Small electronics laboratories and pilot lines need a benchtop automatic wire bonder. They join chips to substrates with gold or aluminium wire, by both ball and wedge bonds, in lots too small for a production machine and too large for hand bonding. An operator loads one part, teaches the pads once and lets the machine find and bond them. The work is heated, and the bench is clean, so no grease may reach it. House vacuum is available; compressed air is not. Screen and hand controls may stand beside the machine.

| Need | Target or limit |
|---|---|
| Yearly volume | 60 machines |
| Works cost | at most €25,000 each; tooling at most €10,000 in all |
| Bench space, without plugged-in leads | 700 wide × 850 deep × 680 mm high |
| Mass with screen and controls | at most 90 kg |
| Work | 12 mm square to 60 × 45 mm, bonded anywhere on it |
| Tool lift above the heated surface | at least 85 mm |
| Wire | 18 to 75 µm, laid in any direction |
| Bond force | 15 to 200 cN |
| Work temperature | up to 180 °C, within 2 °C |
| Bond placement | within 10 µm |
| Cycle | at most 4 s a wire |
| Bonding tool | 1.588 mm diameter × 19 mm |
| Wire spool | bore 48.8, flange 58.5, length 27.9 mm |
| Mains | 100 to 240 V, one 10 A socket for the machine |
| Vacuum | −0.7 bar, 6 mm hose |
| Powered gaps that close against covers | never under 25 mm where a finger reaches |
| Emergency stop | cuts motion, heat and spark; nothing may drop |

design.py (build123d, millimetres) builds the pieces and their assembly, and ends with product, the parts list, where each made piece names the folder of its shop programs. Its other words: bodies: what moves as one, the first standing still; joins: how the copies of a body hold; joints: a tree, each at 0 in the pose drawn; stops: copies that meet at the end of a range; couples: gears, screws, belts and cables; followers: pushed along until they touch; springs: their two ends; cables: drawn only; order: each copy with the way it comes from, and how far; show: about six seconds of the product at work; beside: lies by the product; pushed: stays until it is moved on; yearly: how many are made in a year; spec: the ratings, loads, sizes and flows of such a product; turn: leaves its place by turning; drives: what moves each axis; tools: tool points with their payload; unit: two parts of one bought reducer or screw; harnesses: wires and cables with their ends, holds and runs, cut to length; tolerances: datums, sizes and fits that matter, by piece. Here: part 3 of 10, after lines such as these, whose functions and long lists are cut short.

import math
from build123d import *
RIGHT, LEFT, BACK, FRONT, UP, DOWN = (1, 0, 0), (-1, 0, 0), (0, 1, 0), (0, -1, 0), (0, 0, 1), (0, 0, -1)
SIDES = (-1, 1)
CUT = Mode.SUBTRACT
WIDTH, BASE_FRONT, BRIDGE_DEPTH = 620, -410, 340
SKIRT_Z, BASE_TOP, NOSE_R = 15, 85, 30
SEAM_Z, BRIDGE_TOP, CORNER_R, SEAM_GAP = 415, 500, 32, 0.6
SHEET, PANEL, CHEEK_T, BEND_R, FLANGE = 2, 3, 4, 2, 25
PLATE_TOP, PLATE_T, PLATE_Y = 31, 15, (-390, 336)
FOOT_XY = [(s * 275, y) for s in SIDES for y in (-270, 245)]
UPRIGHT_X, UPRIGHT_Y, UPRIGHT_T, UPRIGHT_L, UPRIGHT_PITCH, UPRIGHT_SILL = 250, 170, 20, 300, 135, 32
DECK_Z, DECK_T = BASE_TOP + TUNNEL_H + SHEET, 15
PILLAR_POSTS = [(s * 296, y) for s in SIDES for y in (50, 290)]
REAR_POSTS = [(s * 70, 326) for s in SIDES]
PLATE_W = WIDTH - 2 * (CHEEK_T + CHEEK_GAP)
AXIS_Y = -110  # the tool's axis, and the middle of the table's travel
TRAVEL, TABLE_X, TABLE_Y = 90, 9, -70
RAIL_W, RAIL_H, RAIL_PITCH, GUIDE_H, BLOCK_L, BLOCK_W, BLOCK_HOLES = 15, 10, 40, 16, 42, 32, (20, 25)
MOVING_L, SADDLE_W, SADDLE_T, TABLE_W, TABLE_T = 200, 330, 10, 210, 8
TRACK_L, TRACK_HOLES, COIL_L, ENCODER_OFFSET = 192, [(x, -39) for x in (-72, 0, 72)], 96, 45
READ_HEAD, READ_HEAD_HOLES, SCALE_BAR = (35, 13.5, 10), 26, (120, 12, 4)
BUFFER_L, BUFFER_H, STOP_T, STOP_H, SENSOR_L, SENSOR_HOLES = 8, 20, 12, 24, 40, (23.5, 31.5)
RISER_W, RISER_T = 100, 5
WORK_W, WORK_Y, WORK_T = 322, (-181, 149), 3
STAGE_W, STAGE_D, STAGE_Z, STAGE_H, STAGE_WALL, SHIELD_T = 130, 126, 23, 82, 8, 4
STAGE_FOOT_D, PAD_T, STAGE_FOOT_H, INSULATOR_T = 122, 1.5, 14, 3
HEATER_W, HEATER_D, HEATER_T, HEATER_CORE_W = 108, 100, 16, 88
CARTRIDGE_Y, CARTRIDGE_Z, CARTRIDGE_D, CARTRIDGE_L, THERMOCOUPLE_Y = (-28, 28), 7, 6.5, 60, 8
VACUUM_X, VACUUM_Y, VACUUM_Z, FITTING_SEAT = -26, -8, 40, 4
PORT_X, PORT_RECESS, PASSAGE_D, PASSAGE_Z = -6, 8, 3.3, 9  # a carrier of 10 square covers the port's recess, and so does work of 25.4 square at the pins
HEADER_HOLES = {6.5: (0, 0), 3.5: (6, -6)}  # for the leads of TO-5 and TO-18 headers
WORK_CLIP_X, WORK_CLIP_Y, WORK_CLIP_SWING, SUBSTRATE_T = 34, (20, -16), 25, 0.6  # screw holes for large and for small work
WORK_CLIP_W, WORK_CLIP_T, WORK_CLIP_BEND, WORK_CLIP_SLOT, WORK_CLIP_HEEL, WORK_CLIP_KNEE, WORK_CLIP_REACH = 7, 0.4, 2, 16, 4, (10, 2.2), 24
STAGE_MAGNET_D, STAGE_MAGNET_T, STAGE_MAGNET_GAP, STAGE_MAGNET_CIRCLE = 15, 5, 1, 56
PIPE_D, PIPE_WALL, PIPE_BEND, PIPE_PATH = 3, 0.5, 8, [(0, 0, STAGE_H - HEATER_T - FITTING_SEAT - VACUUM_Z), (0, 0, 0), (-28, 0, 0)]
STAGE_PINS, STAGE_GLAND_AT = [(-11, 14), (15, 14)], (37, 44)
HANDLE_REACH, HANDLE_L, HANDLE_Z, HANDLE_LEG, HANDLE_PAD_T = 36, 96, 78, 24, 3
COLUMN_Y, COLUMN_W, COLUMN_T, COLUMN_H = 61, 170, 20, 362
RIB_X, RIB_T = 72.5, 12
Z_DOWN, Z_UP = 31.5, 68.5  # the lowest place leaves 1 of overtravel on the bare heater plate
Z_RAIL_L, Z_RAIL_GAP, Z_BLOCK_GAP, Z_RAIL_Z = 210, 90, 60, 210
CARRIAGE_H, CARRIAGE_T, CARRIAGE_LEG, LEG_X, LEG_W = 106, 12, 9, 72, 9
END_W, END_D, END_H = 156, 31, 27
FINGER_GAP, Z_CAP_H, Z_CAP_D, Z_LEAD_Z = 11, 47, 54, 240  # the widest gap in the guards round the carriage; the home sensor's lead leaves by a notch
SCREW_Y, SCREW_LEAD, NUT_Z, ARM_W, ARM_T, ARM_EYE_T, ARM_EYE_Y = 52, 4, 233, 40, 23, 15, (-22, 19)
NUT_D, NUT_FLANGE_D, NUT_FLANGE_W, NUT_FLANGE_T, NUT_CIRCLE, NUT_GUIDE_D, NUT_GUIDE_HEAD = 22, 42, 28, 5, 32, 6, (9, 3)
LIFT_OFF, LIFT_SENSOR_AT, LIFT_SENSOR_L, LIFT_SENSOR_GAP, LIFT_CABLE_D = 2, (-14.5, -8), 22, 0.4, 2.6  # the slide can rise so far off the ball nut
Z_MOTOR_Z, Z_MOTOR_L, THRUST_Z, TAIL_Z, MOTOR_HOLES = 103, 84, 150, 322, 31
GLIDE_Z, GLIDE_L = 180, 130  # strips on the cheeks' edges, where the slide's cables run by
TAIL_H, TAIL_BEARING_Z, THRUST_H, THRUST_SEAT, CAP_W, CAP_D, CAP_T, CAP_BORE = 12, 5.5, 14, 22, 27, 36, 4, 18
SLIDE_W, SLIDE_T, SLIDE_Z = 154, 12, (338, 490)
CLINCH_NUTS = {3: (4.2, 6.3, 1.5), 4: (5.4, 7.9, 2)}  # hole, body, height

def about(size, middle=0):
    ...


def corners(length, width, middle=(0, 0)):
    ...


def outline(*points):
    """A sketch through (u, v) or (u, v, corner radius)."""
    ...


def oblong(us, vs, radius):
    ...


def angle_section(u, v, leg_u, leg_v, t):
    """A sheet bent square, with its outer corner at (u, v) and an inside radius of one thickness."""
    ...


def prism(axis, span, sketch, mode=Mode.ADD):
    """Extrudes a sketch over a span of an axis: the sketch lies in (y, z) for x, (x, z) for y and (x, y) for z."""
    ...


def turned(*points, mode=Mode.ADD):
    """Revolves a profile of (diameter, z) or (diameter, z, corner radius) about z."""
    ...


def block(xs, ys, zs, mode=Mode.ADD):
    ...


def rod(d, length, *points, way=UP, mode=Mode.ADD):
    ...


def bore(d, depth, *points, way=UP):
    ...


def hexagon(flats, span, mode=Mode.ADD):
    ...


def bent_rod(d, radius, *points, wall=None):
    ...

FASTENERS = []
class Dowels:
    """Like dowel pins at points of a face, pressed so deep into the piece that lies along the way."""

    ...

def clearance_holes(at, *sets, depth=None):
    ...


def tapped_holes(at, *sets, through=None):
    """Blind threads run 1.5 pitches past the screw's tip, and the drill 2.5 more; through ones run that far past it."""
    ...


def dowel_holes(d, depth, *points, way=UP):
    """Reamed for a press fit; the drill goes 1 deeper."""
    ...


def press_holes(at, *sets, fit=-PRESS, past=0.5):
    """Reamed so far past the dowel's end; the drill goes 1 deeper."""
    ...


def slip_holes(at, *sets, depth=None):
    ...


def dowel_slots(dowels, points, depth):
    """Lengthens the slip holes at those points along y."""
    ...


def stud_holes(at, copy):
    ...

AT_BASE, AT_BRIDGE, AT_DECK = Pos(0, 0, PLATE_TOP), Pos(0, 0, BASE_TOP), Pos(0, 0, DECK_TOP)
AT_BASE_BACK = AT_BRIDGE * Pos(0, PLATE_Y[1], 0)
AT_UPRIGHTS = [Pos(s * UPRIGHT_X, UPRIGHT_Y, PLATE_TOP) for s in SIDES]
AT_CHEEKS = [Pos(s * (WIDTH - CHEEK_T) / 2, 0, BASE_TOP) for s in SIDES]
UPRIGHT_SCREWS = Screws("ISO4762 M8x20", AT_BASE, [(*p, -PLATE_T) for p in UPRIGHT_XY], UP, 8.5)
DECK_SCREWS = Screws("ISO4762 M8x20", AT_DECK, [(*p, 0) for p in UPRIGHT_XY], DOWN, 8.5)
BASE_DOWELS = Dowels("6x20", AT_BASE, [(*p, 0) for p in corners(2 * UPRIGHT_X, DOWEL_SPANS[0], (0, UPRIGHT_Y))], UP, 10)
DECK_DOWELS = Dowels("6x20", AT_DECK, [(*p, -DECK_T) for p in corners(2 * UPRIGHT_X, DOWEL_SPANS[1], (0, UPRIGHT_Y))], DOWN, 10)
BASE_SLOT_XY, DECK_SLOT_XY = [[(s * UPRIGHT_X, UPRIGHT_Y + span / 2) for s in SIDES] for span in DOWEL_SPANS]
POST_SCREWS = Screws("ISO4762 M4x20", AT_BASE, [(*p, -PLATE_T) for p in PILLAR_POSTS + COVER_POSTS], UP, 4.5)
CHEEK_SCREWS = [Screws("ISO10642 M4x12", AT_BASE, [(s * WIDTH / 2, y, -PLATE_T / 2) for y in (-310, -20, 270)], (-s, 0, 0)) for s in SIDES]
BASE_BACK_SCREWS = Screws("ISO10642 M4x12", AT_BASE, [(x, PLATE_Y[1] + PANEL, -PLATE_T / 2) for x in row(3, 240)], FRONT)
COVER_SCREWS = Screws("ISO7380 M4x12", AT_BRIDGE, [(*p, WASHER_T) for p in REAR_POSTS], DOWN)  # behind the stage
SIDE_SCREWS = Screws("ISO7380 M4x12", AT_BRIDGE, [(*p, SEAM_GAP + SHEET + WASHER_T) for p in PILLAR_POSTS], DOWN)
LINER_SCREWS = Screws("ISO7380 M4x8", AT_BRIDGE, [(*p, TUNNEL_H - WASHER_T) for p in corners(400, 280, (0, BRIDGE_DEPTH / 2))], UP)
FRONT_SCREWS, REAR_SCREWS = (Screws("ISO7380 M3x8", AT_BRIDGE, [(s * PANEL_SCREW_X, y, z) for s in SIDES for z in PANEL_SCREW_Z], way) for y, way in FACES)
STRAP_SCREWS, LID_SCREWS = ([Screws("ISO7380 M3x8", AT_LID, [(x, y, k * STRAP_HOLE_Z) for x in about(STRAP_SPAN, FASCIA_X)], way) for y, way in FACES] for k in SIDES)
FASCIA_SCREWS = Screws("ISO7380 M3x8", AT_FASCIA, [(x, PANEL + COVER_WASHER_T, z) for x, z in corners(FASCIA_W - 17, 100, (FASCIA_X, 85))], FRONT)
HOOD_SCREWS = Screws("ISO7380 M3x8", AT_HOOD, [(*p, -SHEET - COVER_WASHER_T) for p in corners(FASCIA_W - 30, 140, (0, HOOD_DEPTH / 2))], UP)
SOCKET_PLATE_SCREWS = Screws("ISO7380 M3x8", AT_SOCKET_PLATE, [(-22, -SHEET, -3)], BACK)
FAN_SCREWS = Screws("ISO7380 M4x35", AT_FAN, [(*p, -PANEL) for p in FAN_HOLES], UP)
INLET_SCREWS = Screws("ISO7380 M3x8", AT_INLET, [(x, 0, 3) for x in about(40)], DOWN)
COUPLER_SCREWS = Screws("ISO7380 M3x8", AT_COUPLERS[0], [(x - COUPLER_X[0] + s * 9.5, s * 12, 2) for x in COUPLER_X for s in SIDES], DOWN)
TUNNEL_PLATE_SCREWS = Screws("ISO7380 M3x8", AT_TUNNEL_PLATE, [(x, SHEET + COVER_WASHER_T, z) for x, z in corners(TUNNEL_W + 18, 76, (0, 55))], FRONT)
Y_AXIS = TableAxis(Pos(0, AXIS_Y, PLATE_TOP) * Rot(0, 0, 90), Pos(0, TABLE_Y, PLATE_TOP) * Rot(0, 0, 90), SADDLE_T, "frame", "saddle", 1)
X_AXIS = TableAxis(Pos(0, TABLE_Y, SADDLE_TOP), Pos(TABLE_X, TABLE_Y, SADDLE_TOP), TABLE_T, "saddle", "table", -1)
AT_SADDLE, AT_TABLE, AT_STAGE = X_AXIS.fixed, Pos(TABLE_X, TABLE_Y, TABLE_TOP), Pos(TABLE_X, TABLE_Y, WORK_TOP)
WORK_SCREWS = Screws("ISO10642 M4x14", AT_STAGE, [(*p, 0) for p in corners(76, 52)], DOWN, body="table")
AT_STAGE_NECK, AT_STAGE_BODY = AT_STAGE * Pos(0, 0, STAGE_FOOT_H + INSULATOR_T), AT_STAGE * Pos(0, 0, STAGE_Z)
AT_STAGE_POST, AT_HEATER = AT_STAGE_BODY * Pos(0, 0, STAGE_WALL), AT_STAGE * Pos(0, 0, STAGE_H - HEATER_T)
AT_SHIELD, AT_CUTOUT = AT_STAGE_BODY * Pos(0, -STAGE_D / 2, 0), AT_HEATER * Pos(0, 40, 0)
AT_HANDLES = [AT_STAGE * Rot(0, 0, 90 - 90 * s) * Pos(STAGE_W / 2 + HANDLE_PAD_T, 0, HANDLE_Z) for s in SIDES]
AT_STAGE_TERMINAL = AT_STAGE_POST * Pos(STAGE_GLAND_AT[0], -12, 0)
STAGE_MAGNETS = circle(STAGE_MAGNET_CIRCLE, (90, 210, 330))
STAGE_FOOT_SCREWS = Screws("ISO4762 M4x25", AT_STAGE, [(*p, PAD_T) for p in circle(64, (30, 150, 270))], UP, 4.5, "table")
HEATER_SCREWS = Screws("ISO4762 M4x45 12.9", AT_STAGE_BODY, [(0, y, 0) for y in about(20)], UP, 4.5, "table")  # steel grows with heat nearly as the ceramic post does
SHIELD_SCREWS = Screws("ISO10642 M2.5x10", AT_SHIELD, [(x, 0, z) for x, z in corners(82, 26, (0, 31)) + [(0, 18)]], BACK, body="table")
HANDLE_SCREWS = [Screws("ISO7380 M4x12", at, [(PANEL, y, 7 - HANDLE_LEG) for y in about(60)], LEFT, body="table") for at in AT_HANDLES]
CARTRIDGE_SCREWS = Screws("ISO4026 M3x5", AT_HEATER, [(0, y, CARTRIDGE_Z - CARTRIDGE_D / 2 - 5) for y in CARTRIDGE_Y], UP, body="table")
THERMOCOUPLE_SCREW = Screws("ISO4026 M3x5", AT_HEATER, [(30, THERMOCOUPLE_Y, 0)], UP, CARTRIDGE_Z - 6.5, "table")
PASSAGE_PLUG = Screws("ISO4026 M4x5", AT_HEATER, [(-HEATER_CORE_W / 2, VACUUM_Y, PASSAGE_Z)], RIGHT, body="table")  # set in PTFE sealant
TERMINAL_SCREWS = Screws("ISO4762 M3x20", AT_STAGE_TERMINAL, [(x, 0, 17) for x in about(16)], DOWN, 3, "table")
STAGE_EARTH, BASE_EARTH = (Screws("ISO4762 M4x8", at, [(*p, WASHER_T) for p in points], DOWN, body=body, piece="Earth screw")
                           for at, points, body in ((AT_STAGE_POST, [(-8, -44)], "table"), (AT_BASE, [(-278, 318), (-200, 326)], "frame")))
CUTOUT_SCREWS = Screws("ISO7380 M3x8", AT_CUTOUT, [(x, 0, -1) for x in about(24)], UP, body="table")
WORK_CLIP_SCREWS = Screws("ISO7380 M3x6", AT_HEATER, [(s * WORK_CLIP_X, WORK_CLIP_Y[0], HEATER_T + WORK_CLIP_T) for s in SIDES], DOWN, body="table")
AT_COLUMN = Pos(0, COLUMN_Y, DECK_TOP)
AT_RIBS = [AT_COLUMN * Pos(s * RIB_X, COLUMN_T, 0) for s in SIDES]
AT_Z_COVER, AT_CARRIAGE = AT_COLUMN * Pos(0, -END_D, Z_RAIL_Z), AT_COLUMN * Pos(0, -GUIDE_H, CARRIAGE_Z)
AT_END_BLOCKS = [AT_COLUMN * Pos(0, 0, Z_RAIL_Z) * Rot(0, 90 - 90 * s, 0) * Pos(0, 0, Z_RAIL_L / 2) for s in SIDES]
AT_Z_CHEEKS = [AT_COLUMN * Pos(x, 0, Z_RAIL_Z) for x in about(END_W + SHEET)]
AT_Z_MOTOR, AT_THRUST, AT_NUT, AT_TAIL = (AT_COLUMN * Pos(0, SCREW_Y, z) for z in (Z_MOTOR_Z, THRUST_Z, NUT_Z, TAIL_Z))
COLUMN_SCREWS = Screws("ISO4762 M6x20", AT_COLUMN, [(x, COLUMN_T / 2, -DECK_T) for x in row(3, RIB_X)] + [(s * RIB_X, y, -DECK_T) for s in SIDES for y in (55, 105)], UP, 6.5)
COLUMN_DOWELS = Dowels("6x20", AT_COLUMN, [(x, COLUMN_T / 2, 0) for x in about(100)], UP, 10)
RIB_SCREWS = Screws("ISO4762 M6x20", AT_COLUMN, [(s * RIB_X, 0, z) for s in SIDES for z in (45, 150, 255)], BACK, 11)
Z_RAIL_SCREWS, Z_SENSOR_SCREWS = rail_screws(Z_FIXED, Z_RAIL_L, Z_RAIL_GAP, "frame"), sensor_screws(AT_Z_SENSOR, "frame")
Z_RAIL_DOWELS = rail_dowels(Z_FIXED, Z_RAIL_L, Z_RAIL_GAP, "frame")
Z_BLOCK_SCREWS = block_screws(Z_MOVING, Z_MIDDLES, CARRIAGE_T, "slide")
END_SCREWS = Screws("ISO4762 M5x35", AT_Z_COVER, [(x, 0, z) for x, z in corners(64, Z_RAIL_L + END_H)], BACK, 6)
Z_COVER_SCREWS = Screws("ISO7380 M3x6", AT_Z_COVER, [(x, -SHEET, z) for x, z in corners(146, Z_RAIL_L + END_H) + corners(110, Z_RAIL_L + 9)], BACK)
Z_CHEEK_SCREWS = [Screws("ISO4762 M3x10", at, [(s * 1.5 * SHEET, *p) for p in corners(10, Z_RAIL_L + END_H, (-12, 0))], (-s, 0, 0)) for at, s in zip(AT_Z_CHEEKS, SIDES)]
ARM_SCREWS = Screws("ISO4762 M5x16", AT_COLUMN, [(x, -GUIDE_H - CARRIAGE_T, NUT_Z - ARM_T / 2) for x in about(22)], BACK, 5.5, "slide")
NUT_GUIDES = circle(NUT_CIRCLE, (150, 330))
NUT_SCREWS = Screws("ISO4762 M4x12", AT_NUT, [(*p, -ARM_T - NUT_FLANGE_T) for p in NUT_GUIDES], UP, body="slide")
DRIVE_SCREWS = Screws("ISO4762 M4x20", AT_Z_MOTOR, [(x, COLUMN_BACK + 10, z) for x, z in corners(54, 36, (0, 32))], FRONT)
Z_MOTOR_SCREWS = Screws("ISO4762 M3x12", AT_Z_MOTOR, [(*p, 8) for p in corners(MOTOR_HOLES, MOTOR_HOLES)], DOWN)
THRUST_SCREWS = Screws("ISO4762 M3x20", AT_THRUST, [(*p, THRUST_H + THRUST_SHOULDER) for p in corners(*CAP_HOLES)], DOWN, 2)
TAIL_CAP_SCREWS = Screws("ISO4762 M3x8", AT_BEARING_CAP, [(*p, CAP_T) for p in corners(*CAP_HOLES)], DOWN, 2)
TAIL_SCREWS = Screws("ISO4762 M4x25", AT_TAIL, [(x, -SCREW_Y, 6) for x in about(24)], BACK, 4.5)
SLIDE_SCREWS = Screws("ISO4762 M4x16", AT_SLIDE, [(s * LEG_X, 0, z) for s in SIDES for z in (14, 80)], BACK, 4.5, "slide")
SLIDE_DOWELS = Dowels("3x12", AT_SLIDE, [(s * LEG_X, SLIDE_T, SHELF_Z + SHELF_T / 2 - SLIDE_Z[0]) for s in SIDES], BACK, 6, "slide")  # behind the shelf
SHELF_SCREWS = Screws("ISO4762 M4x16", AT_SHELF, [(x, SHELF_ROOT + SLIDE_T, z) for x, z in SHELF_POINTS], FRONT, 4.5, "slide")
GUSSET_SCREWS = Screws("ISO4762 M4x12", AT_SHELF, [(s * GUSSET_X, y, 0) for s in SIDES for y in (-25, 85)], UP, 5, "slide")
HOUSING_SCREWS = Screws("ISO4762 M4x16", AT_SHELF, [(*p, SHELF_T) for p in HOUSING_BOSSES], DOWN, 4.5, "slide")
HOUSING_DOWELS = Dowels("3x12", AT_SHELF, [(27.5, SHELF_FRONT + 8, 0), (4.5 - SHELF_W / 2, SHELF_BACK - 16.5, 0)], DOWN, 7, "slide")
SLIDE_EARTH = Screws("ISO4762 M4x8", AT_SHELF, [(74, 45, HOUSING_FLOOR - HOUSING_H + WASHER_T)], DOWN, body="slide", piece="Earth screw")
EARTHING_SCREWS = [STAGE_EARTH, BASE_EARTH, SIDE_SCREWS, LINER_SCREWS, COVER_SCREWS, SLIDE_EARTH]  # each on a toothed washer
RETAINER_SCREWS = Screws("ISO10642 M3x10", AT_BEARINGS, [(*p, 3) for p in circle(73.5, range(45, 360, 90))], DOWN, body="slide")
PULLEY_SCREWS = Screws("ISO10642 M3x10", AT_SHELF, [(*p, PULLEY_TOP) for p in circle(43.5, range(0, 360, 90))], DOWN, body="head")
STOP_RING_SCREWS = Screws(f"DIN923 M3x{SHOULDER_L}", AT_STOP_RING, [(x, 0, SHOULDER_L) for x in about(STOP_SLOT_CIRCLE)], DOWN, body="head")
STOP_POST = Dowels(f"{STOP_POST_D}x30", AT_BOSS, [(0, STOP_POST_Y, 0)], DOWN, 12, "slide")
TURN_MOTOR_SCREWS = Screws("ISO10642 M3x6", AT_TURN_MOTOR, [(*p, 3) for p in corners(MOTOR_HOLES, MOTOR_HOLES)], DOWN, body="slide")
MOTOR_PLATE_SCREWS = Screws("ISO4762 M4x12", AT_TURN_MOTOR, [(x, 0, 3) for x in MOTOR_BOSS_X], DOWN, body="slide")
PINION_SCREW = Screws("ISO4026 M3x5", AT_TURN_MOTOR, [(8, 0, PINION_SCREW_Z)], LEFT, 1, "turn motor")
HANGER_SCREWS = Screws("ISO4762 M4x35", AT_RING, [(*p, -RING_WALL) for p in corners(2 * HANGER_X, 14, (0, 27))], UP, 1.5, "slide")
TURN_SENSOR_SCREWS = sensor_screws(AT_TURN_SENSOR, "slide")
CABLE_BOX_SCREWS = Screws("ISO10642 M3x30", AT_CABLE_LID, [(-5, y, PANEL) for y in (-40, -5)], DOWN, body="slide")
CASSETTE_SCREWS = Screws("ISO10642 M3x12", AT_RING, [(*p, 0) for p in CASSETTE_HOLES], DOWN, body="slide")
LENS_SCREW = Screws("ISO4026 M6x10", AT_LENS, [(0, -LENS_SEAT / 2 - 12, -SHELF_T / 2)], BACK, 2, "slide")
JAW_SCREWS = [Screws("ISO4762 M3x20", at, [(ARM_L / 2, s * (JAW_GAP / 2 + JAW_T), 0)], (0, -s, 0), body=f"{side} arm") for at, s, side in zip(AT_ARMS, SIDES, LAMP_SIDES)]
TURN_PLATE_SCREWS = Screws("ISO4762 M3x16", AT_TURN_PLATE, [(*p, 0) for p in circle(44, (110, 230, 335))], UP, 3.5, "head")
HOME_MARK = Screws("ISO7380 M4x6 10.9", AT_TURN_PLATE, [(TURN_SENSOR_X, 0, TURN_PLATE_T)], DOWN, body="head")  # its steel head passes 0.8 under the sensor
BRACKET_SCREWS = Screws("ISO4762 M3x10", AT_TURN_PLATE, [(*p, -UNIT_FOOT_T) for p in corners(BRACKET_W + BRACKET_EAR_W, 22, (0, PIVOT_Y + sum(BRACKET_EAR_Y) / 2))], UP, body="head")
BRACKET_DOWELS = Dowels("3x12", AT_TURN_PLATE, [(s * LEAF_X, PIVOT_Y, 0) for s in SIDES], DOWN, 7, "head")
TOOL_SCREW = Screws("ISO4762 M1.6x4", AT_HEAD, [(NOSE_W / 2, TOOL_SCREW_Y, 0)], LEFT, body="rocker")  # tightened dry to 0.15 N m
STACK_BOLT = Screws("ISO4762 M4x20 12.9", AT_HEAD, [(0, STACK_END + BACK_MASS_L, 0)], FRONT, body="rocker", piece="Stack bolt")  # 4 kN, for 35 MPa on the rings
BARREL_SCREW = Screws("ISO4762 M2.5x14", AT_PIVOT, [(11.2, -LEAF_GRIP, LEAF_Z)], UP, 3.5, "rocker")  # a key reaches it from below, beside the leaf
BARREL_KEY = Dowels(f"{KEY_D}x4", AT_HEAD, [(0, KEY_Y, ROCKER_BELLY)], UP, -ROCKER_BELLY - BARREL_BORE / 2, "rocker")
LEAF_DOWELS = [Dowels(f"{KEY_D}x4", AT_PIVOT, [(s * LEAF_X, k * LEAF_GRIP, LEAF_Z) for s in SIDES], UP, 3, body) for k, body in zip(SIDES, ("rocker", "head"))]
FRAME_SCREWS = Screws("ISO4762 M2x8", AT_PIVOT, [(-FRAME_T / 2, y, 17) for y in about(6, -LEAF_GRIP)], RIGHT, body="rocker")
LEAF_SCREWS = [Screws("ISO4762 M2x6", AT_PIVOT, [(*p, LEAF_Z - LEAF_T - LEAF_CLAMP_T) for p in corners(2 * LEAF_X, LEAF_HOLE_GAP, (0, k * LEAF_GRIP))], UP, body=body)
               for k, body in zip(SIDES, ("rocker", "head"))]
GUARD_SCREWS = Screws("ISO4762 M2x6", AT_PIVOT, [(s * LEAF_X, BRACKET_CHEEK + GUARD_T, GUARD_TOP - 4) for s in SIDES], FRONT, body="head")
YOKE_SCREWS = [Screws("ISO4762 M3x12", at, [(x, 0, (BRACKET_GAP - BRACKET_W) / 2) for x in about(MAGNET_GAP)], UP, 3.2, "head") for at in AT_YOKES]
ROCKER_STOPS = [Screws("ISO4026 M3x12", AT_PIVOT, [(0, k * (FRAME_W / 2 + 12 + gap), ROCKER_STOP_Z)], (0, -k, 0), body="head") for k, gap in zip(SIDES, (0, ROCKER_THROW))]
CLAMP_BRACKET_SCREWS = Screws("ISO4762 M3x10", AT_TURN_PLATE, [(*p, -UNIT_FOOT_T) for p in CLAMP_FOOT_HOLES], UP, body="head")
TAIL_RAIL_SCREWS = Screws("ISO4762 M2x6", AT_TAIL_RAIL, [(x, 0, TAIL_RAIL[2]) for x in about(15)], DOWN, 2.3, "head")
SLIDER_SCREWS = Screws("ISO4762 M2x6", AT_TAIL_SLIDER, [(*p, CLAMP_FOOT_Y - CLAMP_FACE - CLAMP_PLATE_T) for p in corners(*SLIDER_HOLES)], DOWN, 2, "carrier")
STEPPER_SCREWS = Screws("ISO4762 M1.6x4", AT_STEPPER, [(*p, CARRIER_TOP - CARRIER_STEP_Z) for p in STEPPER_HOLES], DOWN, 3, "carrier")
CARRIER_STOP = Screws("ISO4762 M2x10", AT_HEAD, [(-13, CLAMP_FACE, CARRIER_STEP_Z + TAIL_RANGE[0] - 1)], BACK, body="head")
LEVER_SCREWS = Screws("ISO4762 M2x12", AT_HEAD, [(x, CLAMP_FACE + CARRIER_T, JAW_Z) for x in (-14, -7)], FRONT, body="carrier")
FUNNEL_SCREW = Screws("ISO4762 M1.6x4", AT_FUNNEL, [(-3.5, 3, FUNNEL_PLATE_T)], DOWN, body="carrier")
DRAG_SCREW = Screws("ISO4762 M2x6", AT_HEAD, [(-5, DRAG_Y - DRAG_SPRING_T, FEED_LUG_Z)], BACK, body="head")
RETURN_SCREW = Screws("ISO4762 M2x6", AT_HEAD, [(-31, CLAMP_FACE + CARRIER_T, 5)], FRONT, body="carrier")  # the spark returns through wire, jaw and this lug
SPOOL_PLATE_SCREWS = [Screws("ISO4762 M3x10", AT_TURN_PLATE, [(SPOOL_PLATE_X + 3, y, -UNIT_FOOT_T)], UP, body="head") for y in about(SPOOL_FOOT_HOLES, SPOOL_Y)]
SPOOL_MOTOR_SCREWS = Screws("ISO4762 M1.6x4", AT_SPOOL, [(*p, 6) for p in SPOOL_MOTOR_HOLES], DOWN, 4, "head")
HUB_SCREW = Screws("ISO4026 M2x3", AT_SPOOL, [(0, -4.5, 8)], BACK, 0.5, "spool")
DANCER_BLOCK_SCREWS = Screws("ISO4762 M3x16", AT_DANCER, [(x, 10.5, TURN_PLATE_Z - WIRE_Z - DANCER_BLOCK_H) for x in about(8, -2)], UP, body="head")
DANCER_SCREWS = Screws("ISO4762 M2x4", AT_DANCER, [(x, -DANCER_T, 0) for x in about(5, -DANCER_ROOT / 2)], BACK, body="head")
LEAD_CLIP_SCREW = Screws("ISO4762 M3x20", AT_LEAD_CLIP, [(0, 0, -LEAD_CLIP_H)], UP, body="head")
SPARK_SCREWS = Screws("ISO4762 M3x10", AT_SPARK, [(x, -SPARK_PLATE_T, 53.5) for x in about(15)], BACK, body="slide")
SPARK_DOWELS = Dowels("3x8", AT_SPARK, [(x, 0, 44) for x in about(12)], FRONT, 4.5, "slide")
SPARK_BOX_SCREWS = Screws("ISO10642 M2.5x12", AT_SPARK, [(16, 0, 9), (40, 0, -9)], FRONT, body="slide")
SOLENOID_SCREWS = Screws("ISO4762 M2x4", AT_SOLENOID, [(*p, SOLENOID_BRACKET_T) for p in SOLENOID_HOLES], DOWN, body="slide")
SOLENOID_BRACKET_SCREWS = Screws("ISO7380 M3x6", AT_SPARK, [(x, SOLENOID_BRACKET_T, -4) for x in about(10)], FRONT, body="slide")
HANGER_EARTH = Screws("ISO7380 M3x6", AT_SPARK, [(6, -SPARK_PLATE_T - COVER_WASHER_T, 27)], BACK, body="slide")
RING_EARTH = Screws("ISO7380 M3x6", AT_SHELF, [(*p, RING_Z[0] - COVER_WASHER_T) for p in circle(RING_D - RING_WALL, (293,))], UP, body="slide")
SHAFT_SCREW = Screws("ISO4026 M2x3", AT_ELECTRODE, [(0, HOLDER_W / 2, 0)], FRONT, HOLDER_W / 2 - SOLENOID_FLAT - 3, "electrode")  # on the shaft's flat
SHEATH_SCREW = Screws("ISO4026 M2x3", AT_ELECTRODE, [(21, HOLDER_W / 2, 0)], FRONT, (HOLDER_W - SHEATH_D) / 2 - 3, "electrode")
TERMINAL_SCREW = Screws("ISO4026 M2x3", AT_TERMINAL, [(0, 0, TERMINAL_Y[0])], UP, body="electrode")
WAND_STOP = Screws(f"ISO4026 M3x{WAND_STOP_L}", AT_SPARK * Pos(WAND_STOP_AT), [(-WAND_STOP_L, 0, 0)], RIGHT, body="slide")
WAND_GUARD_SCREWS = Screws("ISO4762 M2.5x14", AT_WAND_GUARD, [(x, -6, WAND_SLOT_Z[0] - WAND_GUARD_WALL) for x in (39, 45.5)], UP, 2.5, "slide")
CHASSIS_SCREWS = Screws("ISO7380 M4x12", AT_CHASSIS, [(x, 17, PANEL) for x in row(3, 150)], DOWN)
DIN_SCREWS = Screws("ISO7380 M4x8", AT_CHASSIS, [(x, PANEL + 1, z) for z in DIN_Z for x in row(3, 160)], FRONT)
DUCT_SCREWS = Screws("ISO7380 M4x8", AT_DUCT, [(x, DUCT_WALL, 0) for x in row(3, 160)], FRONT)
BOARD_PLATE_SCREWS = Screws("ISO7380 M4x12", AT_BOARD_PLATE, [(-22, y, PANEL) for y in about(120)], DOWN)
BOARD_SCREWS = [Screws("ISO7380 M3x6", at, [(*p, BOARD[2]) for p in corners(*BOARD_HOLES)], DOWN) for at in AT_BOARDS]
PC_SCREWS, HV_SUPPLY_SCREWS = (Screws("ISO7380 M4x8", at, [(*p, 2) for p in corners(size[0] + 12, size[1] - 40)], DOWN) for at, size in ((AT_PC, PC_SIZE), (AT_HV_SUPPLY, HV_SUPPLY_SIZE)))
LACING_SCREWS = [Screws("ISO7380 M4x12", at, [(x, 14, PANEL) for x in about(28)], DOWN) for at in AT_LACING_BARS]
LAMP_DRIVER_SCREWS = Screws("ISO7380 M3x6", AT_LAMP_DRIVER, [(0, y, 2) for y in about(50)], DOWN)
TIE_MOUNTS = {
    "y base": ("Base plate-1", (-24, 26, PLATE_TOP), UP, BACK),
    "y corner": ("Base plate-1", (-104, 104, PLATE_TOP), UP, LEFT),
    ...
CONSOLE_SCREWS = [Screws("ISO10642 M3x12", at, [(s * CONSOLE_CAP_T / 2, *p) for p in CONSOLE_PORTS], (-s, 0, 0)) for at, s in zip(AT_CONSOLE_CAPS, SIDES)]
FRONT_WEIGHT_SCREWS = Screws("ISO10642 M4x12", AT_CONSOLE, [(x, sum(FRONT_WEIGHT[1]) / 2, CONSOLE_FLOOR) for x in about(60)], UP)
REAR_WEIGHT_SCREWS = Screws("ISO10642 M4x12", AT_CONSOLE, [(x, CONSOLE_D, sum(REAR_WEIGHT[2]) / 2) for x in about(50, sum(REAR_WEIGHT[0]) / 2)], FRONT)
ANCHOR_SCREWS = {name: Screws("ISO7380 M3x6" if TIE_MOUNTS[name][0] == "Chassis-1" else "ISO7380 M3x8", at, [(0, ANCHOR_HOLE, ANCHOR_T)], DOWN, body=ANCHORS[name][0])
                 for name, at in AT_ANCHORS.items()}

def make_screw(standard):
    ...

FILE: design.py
def fitted(standard):
    sets = [s for s in FASTENERS if s.standard == standard]
    part = make_pin(sets[0].d, sets[0].length) if isinstance(sets[0], Dowels) else make_screw(standard)
    return [place * part for s in sets for place in s.places]


def make_sleeve(outside, inside, length):
    with BuildPart() as sleeve:
        rod(outside, length)
        bore(inside, length)
    return sleeve.part


def make_nut(flats, d, height):
    with BuildPart() as nut:
        hexagon(flats, (0, height))
        turned((d, 0), (flats, 0), (1.16 * flats, 0.2 * height), (1.16 * flats, 0.8 * height), (flats, height), (d, height), mode=Mode.INTERSECT)
    return nut.part


def make_pin(d, length, lead=None):
    with BuildPart() as pin:
        rod(d, length)
        chamfer(pin.edges().filter_by(GeomType.CIRCLE), lead or d / 10)
    return pin.part


def make_clinch_nut(d):
    shank, body, height = CLINCH_NUTS[d]
    with BuildPart() as nut:
        turned((d, -0.9), (shank, -0.9), (shank, 0), (body, 0), (body, height), (d, height))
    return nut.part


def make_wing_nut():
    with BuildPart() as nut:  # DIN 315, M3
        turned((3, 0), (6, 0), (4.9, 3.9), (3, 3.9))
        for s in SIDES:
            prism("y", about(1.2), outline(*[(s * x, z) for x, z in ((2.2, 1), (7.5, 5), (7.5, 6.9), (5.1, 7.8), (2.2, 3.9))][::s]))
    return nut.part


def make_tile(length, width, height):
    with BuildPart() as tile:
        block(about(length), about(width), (0, height))
    return tile.part


def make_gland():
    with BuildPart() as gland:
        turned((0, -6), (10, -6), (10, 4), (13, 4), (13, 14, 3), (8, 16), (0, 16))
        hexagon(13, (0, 3))
        bore(5, 22, (0, 0, -6))
    return gland.part


# ---------------------------------------------------------------- base and frame


def make_foot():
    with BuildPart() as foot:
        turned((0, 0), (38, 0), (40, 2), (40, PLATE_TOP - PLATE_T), (8, PLATE_TOP - PLATE_T), (8, PLATE_TOP - 1), (0, PLATE_TOP - 1))
    return foot.part

def make_base_plate():
    with BuildPart() as plate:
        block(about(PLATE_W), PLATE_Y, (-PLATE_T, 0))
        for s in SIDES:  # lightening pockets
            prism("z", (-11, 0), oblong((s * 12, s * 222), (112, 316), 12), CUT)
            prism("z", (-11, 0), oblong((s * 208, s * 280), (-230, -10), 12), CUT)
        bore(8, PLATE_T, *[(*p, 0) for p in FOOT_XY], way=DOWN)
        slip_holes(AT_BASE, BASE_DOWELS, depth=PLATE_T)
        dowel_slots(BASE_DOWELS, BASE_SLOT_XY, PLATE_T)
        press_holes(AT_BASE, Y_AXIS.rail_dowels, Y_AXIS.reader_dowels)
        clearance_holes(AT_BASE, UPRIGHT_SCREWS, POST_SCREWS)
        tapped_holes(AT_BASE, BASE_EARTH, BASE_BACK_SCREWS, ANCHOR_SCREWS["x base"], *CHEEK_SCREWS, *Y_AXIS.below)
    return plate.part


def make_upright():
    height = DECK_Z - PLATE_TOP
    with BuildPart() as upright:
        block(about(UPRIGHT_T), about(UPRIGHT_L), (0, height))
        for s in SIDES:  # windows for the sockets and their leads
            prism("x", about(UPRIGHT_T), oblong((s * 22, s * 115), (UPRIGHT_SILL, height - 28), 12), CUT)
        press_holes(AT_UPRIGHTS[0], BASE_DOWELS, DECK_DOWELS)
        tapped_holes(AT_UPRIGHTS[0], UPRIGHT_SCREWS, DECK_SCREWS)
    return upright.part


def make_deck():
    with BuildPart() as deck:
        block(about(2 * UPRIGHT_X + UPRIGHT_T), about(UPRIGHT_L, UPRIGHT_Y), (-DECK_T, 0))
        for s in SIDES:  # lightening windows behind the chassis
            prism("z", (-DECK_T, 0), oblong((s * 12, s * 220), (238, 298), 12), CUT)
        slip_holes(AT_DECK, DECK_DOWELS, COLUMN_DOWELS, depth=DECK_T)
        dowel_slots(DECK_DOWELS, DECK_SLOT_XY, DECK_T)
        clearance_holes(AT_DECK, DECK_SCREWS, COLUMN_SCREWS)
        tapped_holes(AT_DECK, LINER_SCREWS, CHASSIS_SCREWS, BOARD_PLATE_SCREWS, PC_SCREWS, HV_SUPPLY_SCREWS, *LACING_SCREWS)
    return deck.part


def base_post(top, at, screws):
    with BuildPart() as pillar:
        rod(12, top - PLATE_TOP)
        chamfer(pillar.edges().filter_by(GeomType.CIRCLE), 0.5)
        tapped_holes(AT_BASE * Pos(*at), POST_SCREWS, screws)
    return pillar.part


def make_cover_post():
    return base_post(BASE_TOP - SHEET, REAR_POSTS[0], COVER_SCREWS)


def make_pillar_post():
    """Carries the bridge's panels clear of the base cover."""
    return base_post(BASE_TOP + SEAM_GAP, PILLAR_POSTS[0], SIDE_SCREWS)


SKIRT = SKIRT_Z - BASE_TOP
BASE_INSIDE = [(BRIDGE_DEPTH, -SHEET), (BASE_FRONT + SHEET, -SHEET, NOSE_R - SHEET), (BASE_FRONT + SHEET, SKIRT)]


def make_base_cover():
    """With the work plate, its riser and the tunnel plate off, it draws out to the front from under the bridge and lays the table open."""
    opening = RISER_W + TRAVEL + 6
    with BuildPart() as cover:
        prism("x", about(WIDTH), outline((BASE_FRONT, SKIRT), (BASE_FRONT, 0, NOSE_R), (BRIDGE_DEPTH, 0), *BASE_INSIDE))
        prism("z", (-SHEET, 0), oblong(about(opening), about(opening, AXIS_Y), 10), CUT)  # under the work plate
        for s in SIDES:  # open to the rear, for the uprights, posts and cables inside the pillars
            prism("z", (-SHEET, 0), oblong((s * 234, s * 303), (UPRIGHT_Y - UPRIGHT_L / 2 - 5, BRIDGE_DEPTH + 10), 4), CUT)
        clearance_holes(AT_BRIDGE, COVER_SCREWS)
    return cover.part


def make_base_back():
    with BuildPart() as back:
        block(about(PLATE_W), (0, PANEL), (SKIRT, -SHEET))
        clearance_holes(AT_BASE_BACK, BASE_BACK_SCREWS)
        stud_holes(AT_BASE_BACK, "Base back-1")
    return back.part


def make_left_cheek():
    with BuildPart() as cheek:
        prism("x", about(CHEEK_T), outline((BRIDGE_DEPTH, SKIRT), *BASE_INSIDE))
        clearance_holes(AT_CHEEKS[0], CHEEK_SCREWS[0])
    return cheek.part


def make_right_cheek():
    with BuildPart() as cheek:
        mirror(make_left_cheek(), Plane.YZ)
    return cheek.part


# ---------------------------------------------------------------- table


def rail_section(play=0):
    half, top = RAIL_W / 2 + play, RAIL_H + play
    side = [(half, 0), (half, 6 + play), (half - 1, 6.5 + play), (half - 1, 7.5 - play), (half, 8 - play), (half, top)]
    return outline(*side, *[(-u, v) for u, v in reversed(side)])


def make_rail(length, at, screws):
    with BuildPart() as rail:
        prism("x", about(length), rail_section())
        clearance_holes(at, screws)
    return rail.part


def make_guide_block():
    with BuildPart() as guide:
        block(about(27), about(BLOCK_W), (4, GUIDE_H))
        block(about(BLOCK_L), about(BLOCK_W - 1), (4, GUIDE_H - 0.5))  # end caps with wipers
        prism("x", about(BLOCK_L), rail_section(0.03), CUT)
        bore(3, 4, *[(*p, GUIDE_H) for p in corners(*BLOCK_HOLES)], way=DOWN)
        for s in SIDES:  # grease ports
            bore(2, 4, (s * BLOCK_L / 2, 0, 13), way=(-s, 0, 0))
    return guide.part


def make_magnet_track():
    with BuildPart() as track:
        block(about(TRACK_L), (-45, 5), (1, GUIDE_H))
        block(about(TRACK_L), (-33, 5), (5.5, 11.5), CUT)
        tapped_holes(X_AXIS.moving, X_AXIS.track_screws, through=1.5)
    return track.part


def make_motor_coil():
    with BuildPart() as coil:
        block(about(COIL_L), (6, 22), (0, 13))
        block(about(COIL_L), (-32, 6), (6.1, 10.9))
        clearance_holes(X_AXIS.fixed, X_AXIS.coil_screws)
    return coil.part


def make_read_head():
    with BuildPart() as head:
        prism("z", (0, READ_HEAD[2]), oblong(about(READ_HEAD[0]), about(READ_HEAD[1]), 2))
        clearance_holes(X_AXIS.reader, X_AXIS.reader_screws)
    return head.part


def make_home_sensor():
    with BuildPart() as sensor:
        block((-SENSOR_L, 0), about(8), (0, 8))
        clearance_holes(X_AXIS.sensor, X_AXIS.sensor_screws)
    return sensor.part


def make_stop_block():
    with BuildPart() as stop:
        block((0, STOP_T), about(30), (0, STOP_H))
        bore(3, STOP_T, (0, 0, BUFFER_H), way=RIGHT)
        clearance_holes(X_AXIS.stops[1], X_AXIS.stop_screws)
    return stop.part


def make_buffer():
    with BuildPart() as buffer:
        turned((0, -6), (3, -6), (3, 0), (8, 0), (8, BUFFER_L, 1), (0, BUFFER_L))
    return buffer.part


def make_saddle():
    with BuildPart() as saddle:
        prism("z", (-SADDLE_T, 0), oblong(about(SADDLE_W), about(MOVING_L), 6))
        clearance_holes(AT_SADDLE, *Y_AXIS.above)
        tapped_holes(AT_SADDLE, *X_AXIS.below, through=5)
        press_holes(AT_SADDLE, X_AXIS.rail_dowels, X_AXIS.reader_dowels)
        press_holes(AT_SADDLE, Y_AXIS.scale_dowels, Y_AXIS.block_dowels, past=SADDLE_T)
    return saddle.part


def make_table_plate():
    with BuildPart() as plate:
        prism("z", (-TABLE_T, 0), oblong(about(MOVING_L), about(TABLE_W), 6))
        clearance_holes(AT_TABLE, *X_AXIS.above)
        tapped_holes(AT_TABLE, WORK_SCREWS, through=2)
        press_holes(AT_TABLE, X_AXIS.scale_dowels, X_AXIS.block_dowels, past=TABLE_T)
    return plate.part


def make_riser():
    with BuildPart() as riser:
        prism("z", (0, RISER_T), oblong(about(RISER_W), about(RISER_W), 10))
        clearance_holes(AT_TABLE, WORK_SCREWS)
    return riser.part


def make_work_plate():
    with BuildPart() as plate:
        prism("z", (-WORK_T, 0), oblong(about(WORK_W), WORK_Y, 10))
        clearance_holes(AT_STAGE, WORK_SCREWS)
    return plate.part


# ---------------------------------------------------------------- heated stage


def make_stage_pad():
    return make_sleeve(STAGE_FOOT_D - 4, 80, PAD_T)


def make_stage_foot():
    with BuildPart() as foot:
        turned((0, PAD_T), (STAGE_FOOT_D, PAD_T), (STAGE_FOOT_D, STAGE_FOOT_H, 2), (0, STAGE_FOOT_H))
        bore(STAGE_MAGNET_D + 0.5, STAGE_MAGNET_GAP + STAGE_MAGNET_T, *[(*p, 0) for p in STAGE_MAGNETS])
        clearance_holes(AT_STAGE, STAGE_FOOT_SCREWS)
    return foot.part


def make_stage_insulator():
    with BuildPart() as disc:
        rod(STAGE_FOOT_D - 8, INSULATOR_T, way=DOWN)
        clearance_holes(AT_STAGE_NECK, STAGE_FOOT_SCREWS)
    return disc.part


def make_stage_neck():
    height = STAGE_Z - STAGE_FOOT_H - INSULATOR_T
    with BuildPart() as neck:
        turned((0, 0), (STAGE_FOOT_D - 6, 0), (STAGE_FOOT_D - 6, 3), (80, 3), (80, height), (0, height))
        clearance_holes(AT_STAGE_NECK, STAGE_FOOT_SCREWS)
    return neck.part


def make_stage_body():
    height = STAGE_H - STAGE_Z - 0.5
    with BuildPart() as body:
        prism("z", (0, height), oblong(about(STAGE_W), (SHIELD_T - STAGE_D / 2, STAGE_D / 2), 1))
        prism("z", (STAGE_WALL, height), oblong(about(HEATER_W + 5), about(HEATER_D + 5), 8.5), CUT)
        bore(8, 10, (-STAGE_W / 2, VACUUM_Y, VACUUM_Z - STAGE_Z), way=RIGHT)  # M8 x 1 for the vacuum nipple
        bore(10, 12, (STAGE_GLAND_AT[0], STAGE_D / 2, STAGE_GLAND_AT[1] - STAGE_Z), way=FRONT)  # M10 x 1 for the gland
        clearance_holes(AT_STAGE_BODY, HEATER_SCREWS)
        tapped_holes(AT_STAGE_BODY, STAGE_FOOT_SCREWS, SHIELD_SCREWS, TERMINAL_SCREWS, STAGE_EARTH, *HANDLE_SCREWS, through=5)
    return body.part


def make_stage_shield():
    with BuildPart() as shield:
        prism("y", (0, SHIELD_T), oblong(about(STAGE_W), (0, STAGE_H - STAGE_Z - 0.5), 2))
        clearance_holes(AT_SHIELD, SHIELD_SCREWS)
    return shield.part


def make_stage_handle():
    with BuildPart() as handle:
        prism("y", about(HANDLE_L), angle_section(0, 0, HANDLE_REACH, -HANDLE_LEG, PANEL))
        fillet(handle.edges().filter_by(Axis.Z).group_by(Axis.X)[-1], 8)
        bore(8, PANEL, (HANDLE_REACH - 9, 0, 0), way=DOWN)
        clearance_holes(AT_HANDLES[0], HANDLE_SCREWS[0])
    return handle.part


def make_handle_pad():
    with BuildPart() as pad:  # keeps the stage's heat from the handle
        prism("x", (-HANDLE_PAD_T, 0), oblong(about(76), about(14, 7 - HANDLE_LEG), 3))
        clearance_holes(AT_HANDLES[0], HANDLE_SCREWS[0])
    return pad.part


def make_stage_post():
    with BuildPart() as post:
        rod(36, STAGE_H - HEATER_T - STAGE_Z - STAGE_WALL)
        clearance_holes(AT_STAGE_POST, HEATER_SCREWS)
    return post.part


def make_heater_plate():
    with BuildPart() as plate:
        block(about(HEATER_CORE_W), about(HEATER_D), (0, HEATER_T - 4))
        prism("z", (HEATER_T - 4, HEATER_T), oblong(about(HEATER_W), about(HEATER_D), 6))
        bore(CARTRIDGE_D, HEATER_CORE_W, *[(HEATER_CORE_W / 2, y, CARTRIDGE_Z) for y in CARTRIDGE_Y], way=LEFT)
        for s in SIDES:  # the bores are reamed only where the cartridges lie
            bore(CARTRIDGE_D + 1.5, (HEATER_CORE_W - CARTRIDGE_L) / 2, *[(s * HEATER_CORE_W / 2, y, CARTRIDGE_Z) for y in CARTRIDGE_Y], way=(-s, 0, 0))
        bore(3.1, 28, (HEATER_CORE_W / 2, THERMOCOUPLE_Y, CARTRIDGE_Z), way=LEFT)
        for d, depth in ((5, 6.2), (4.2, 8.2)):  # M5 for the pipe's fitting, vacuum passage, port and recess under the work
            bore(d, depth, (VACUUM_X, VACUUM_Y, 0))
        bore(PASSAGE_D, HEATER_CORE_W / 2 + PORT_X + 1.2, (-HEATER_CORE_W / 2, VACUUM_Y, PASSAGE_Z), way=RIGHT)
        bore(PIPE_D - 2 * PIPE_WALL, HEATER_T, (PORT_X, VACUUM_Y, PASSAGE_Z))
        bore(PORT_RECESS, 0.5, (PORT_X, VACUUM_Y, HEATER_T), way=DOWN)
        for d, at in HEADER_HOLES.items():
            bore(d, HEATER_T, (*at, 0))
        for y in WORK_CLIP_Y:
            tapped_holes(AT_HEATER * Pos(0, WORK_CLIP_Y[0] - y), WORK_CLIP_SCREWS)
        dowel_holes(3, 4, *[(*p, HEATER_T) for p in STAGE_PINS], way=DOWN)
        tapped_holes(AT_HEATER, HEATER_SCREWS, CUTOUT_SCREWS, PASSAGE_PLUG)
        tapped_holes(AT_HEATER, CARTRIDGE_SCREWS, THERMOCOUPLE_SCREW, through=1.5)
    return plate.part


def make_work_clip():
    """Swings and slides under its screw to the edge of the work, and presses it down with 5 N or more; it stays under the head's sweep."""
    t, r, heel, (knee, top), toe = WORK_CLIP_T, WORK_CLIP_BEND, WORK_CLIP_HEEL, WORK_CLIP_KNEE, WORK_CLIP_REACH
    rise, fall, tail = math.atan2(top, knee - heel), math.atan2(top - SUBSTRATE_T, toe - knee), -WORK_CLIP_SLOT - heel
    lean, mitre = (rise - fall) / 2, t / math.cos((rise + fall) / 2)
    with BuildPart() as clip:
        prism("y", about(WORK_CLIP_W), outline((tail, 0), (heel, 0, r + t), (knee, top, r), (toe, SUBSTRATE_T), (toe + t * math.sin(fall), SUBSTRATE_T + t * math.cos(fall)),
                                               (knee - mitre * math.sin(lean), top + mitre * math.cos(lean), r + t), (heel - t * math.tan(rise / 2), t, r), (tail, t)))
        with BuildSketch(), Locations((-WORK_CLIP_SLOT / 2, 0)):
            SlotCenterToCenter(WORK_CLIP_SLOT, 3.2)
        extrude(amount=t, mode=CUT)
    return clip.part


def make_cutout():
    with BuildPart() as cutout:
        prism("z", (-1, 0), oblong(about(31), about(10), 4))
        rod(16, 12, way=DOWN)
        clearance_holes(AT_CUTOUT, CUTOUT_SCREWS)
    return cutout.part


def make_stage_terminal():
    with BuildPart() as terminal:
        prism("z", (0, 17), oblong(about(32), about(18), 2))
        clearance_holes(AT_STAGE_TERMINAL, TERMINAL_SCREWS)
    return terminal.part


def make_vacuum_pipe():
    with BuildPart() as pipe:
        bent_rod(PIPE_D, PIPE_BEND, *PIPE_PATH, wall=PIPE_WALL)
    return pipe.part


def make_pipe_fitting():
    with BuildPart() as fitting:
        turned((0, 5), (5, 5), (5, 0), (8, 0), (8, -1), (6, -1), (6, -13), (0, -13))
        for span in ((-5, -1), (-13, -7)):
            hexagon(8, span)
        bore(PIPE_D - 2 * PIPE_WALL, 18, (0, 0, -13))
        bore(PIPE_D, 13, (0, 0, -FITTING_SEAT), way=DOWN)
    return fitting.part


def make_vacuum_nipple():
    with BuildPart() as nipple:
        turned((0, -17), (6.5, -17), (6.5, -8), (8, -8), (8, 0), (10, 5), (10, 9), (13, 9), (13, 16), (11.5, 17), (11.5, 21), (13, 22), (13, 29), (11, 30), (0, 30))
        hexagon(12, (0, 5))
        bore(2, 47, (0, 0, -17))
        bore(3, 7, (0, 0, -17))
        bore(6, 16, (0, 0, 30), way=DOWN)  # takes a 6 mm hose
    return nipple.part


def make_substrate():
    with BuildPart() as work:
        block(about(66), (-50, 0), (0, SUBSTRATE_T))
        block(about(6), about(6, -25), (SUBSTRATE_T, SUBSTRATE_T + 0.3))  # the chip
    return work.part


# ---------------------------------------------------------------- Z axis


def make_column():
    with BuildPart() as column:
        block(about(COLUMN_W), (0, COLUMN_T), (0, COLUMN_H))
        prism("y", (0, COLUMN_T), oblong(about(ARM_W + 6), (NUT_Z - ARM_T - Z_DOWN - 6, NUT_Z + Z_UP + 6), 6), CUT)
        clearance_holes(AT_COLUMN, RIB_SCREWS, TAIL_SCREWS)
        tapped_holes(AT_COLUMN, COLUMN_SCREWS, Z_RAIL_SCREWS, END_SCREWS, DRIVE_SCREWS, Z_SENSOR_SCREWS, ANCHOR_SCREWS["lift column"])
        press_holes(AT_COLUMN, COLUMN_DOWELS, Z_RAIL_DOWELS)
    return column.part


def make_column_rib():
    with BuildPart() as rib:
        prism("x", about(RIB_T), outline((0, 0), (100, 0), (100, 25), (22, 295), (0, 295)))
        tapped_holes(AT_RIBS[0], COLUMN_SCREWS, RIB_SCREWS)
    return rib.part


def make_end_block():
    with BuildPart() as bar:
        block(about(END_W), (-END_D, 0), (0, END_H))
        bore(3, 8, (0, -GUIDE_H - CARRIAGE_T / 2, 0))
        bore(2.5, 10, (0, -GUIDE_H - CARRIAGE_T / 2, 0))
        clearance_holes(AT_END_BLOCKS[1], END_SCREWS)
        tapped_holes(AT_END_BLOCKS[1], Z_COVER_SCREWS, *Z_CHEEK_SCREWS)
    return bar.part


def make_z_cover():
    with BuildPart() as cover:
        prism("y", (-SHEET, 0), oblong(about(END_W), about(Z_RAIL_L + 2 * END_H), 3))
        for s in SIDES:  # the carriage's legs run here
            prism("y", (-SHEET, 0), oblong((s * (END_W / 2 - FINGER_GAP), s * END_W), about(Z_RAIL_L + 2), 2), CUT)
        clearance_holes(AT_Z_COVER, Z_COVER_SCREWS)
    return cover.part


def make_z_cheek():
    """Keeps fingers from the carriage's buffers and out of the electronics; the head's cables pass between it and the fascia."""
    with BuildPart() as cheek:
        prism("x", about(SHEET), oblong((FINGER_GAP - COLUMN_Y, 0), about(Z_RAIL_L + 2 * END_H), 3))
        prism("x", about(SHEET), oblong(about(30), about(FINGER_GAP, Z_LEAD_Z - Z_RAIL_Z), 5), CUT)
        clearance_holes(AT_Z_CHEEKS[0], Z_CHEEK_SCREWS[0])
    return cheek.part


def make_glide_strip():
    with BuildPart() as strip:
        prism("z", about(GLIDE_L), outline((-SHEET / 2, 0), (-SHEET / 2, -1, 0.8), (SHEET / 2 + 1.5, -1, 2.2), (SHEET / 2 + 1.5, 10), (SHEET / 2, 10), (SHEET / 2, 0)))
    return strip.part


def make_z_cap():
    with BuildPart() as cap:  # closes the slide's opening above and below
        prism("y", (-Z_CAP_D, 0), arch(END_W + 4 * SHEET, Z_CAP_H, BEND_R + SHEET))
        clearance_holes(AT_END_BLOCKS[1], *Z_CHEEK_SCREWS)
    return cap.part


def make_carriage():
    depth, stop_z = CARRIAGE_T + CARRIAGE_LEG, (Z_RAIL_L - Z_UP - Z_DOWN) / 2 - BUFFER_L
    with BuildPart() as carriage:
        block(about(SLIDE_W), (-depth, 0), about(CARRIAGE_H))
        block(about(SLIDE_W - 2 * LEG_W), (-depth, -CARRIAGE_T), about(CARRIAGE_H), CUT)
        for s in SIDES:  # the buffers meet the floors of these notches
            prism("y", (-depth, 0), oblong(about(22), (s * stop_z, s * CARRIAGE_H), 4), CUT)
        clearance_holes(AT_CARRIAGE, Z_BLOCK_SCREWS, ARM_SCREWS)
        tapped_holes(AT_CARRIAGE, SLIDE_SCREWS)
        press_holes(AT_CARRIAGE, SLIDE_DOWELS)
    return carriage.part


def make_nut_arm():
    """Rests on the ball nut's flange. If the head comes down on something, the nut leaves it, and the lift sensor stops the drive before the guides' heads pull."""
    root, (step, end) = -SCREW_Y - GUIDE_H, ARM_EYE_Y
    with BuildPart() as arm:
        prism("z", (-ARM_T, 0), outline((-ARM_W / 2, root), (ARM_W / 2, root), (ARM_W / 2, end, 6), (-ARM_W / 2, end, 6)))
        block(about(ARM_W), (step, end), (ARM_EYE_T - ARM_T, 0), CUT)
        bore(NUT_D + 0.5, ARM_T, way=DOWN)
        bore(NUT_GUIDE_D + 0.1, ARM_T, *[(*p, 0) for p in NUT_GUIDES], way=DOWN)
        bore(4, ARM_T, (*LIFT_SENSOR_AT, 0), way=DOWN)  # M4 x 0.5 for the lift sensor
        tapped_holes(AT_NUT, ARM_SCREWS, ANCHOR_SCREWS["lift arm"])
    return arm.part


def make_nut_guide():
    (head, height), neck = NUT_GUIDE_HEAD, ARM_EYE_T + LIFT_OFF
    with BuildPart() as pin:  # keeps the ball nut from turning, and its head keeps the arm on it
        turned((0, 0), (NUT_GUIDE_D, 0), (NUT_GUIDE_D, neck), (head, neck), (head, neck + height), (0, neck + height))
        tapped_holes(AT_NUT * Pos(*NUT_GUIDES[0], -ARM_T), NUT_SCREWS)
    return pin.part


def make_ball_nut():
    flange = -ARM_T - NUT_FLANGE_T
    with BuildPart() as nut:
        turned((12.06, flange), (NUT_FLANGE_D, flange), (NUT_FLANGE_D, -ARM_T), (NUT_D, -ARM_T), (NUT_D, 4), (NUT_D - 2, 5), (12.06, 5))
        block(about(NUT_FLANGE_D + 2), about(NUT_FLANGE_W), (flange, 5), Mode.INTERSECT)
        for d, start, length in ((4.5, -0.5, 3), (2.5, -0.5, 5), (4, 4.5, 2)):  # grease nipple
            rod(d, length, (NUT_FLANGE_D / 2 + start, 0, flange + NUT_FLANGE_T / 2), way=RIGHT)
        clearance_holes(AT_NUT, NUT_SCREWS)
    return nut.part


def make_ball_screw():
    top = TAIL_Z + TAIL_BEARING_Z - THRUST_Z
    with BuildPart() as screw:
        turned((0, -24), (6, -24), (6, -11), (8, -11), (8, 14), (12, 14), (12, top - 3), (9, top - 2), (9, top), (6, top), (6, top + 8), (0, top + 8))
    return screw.part
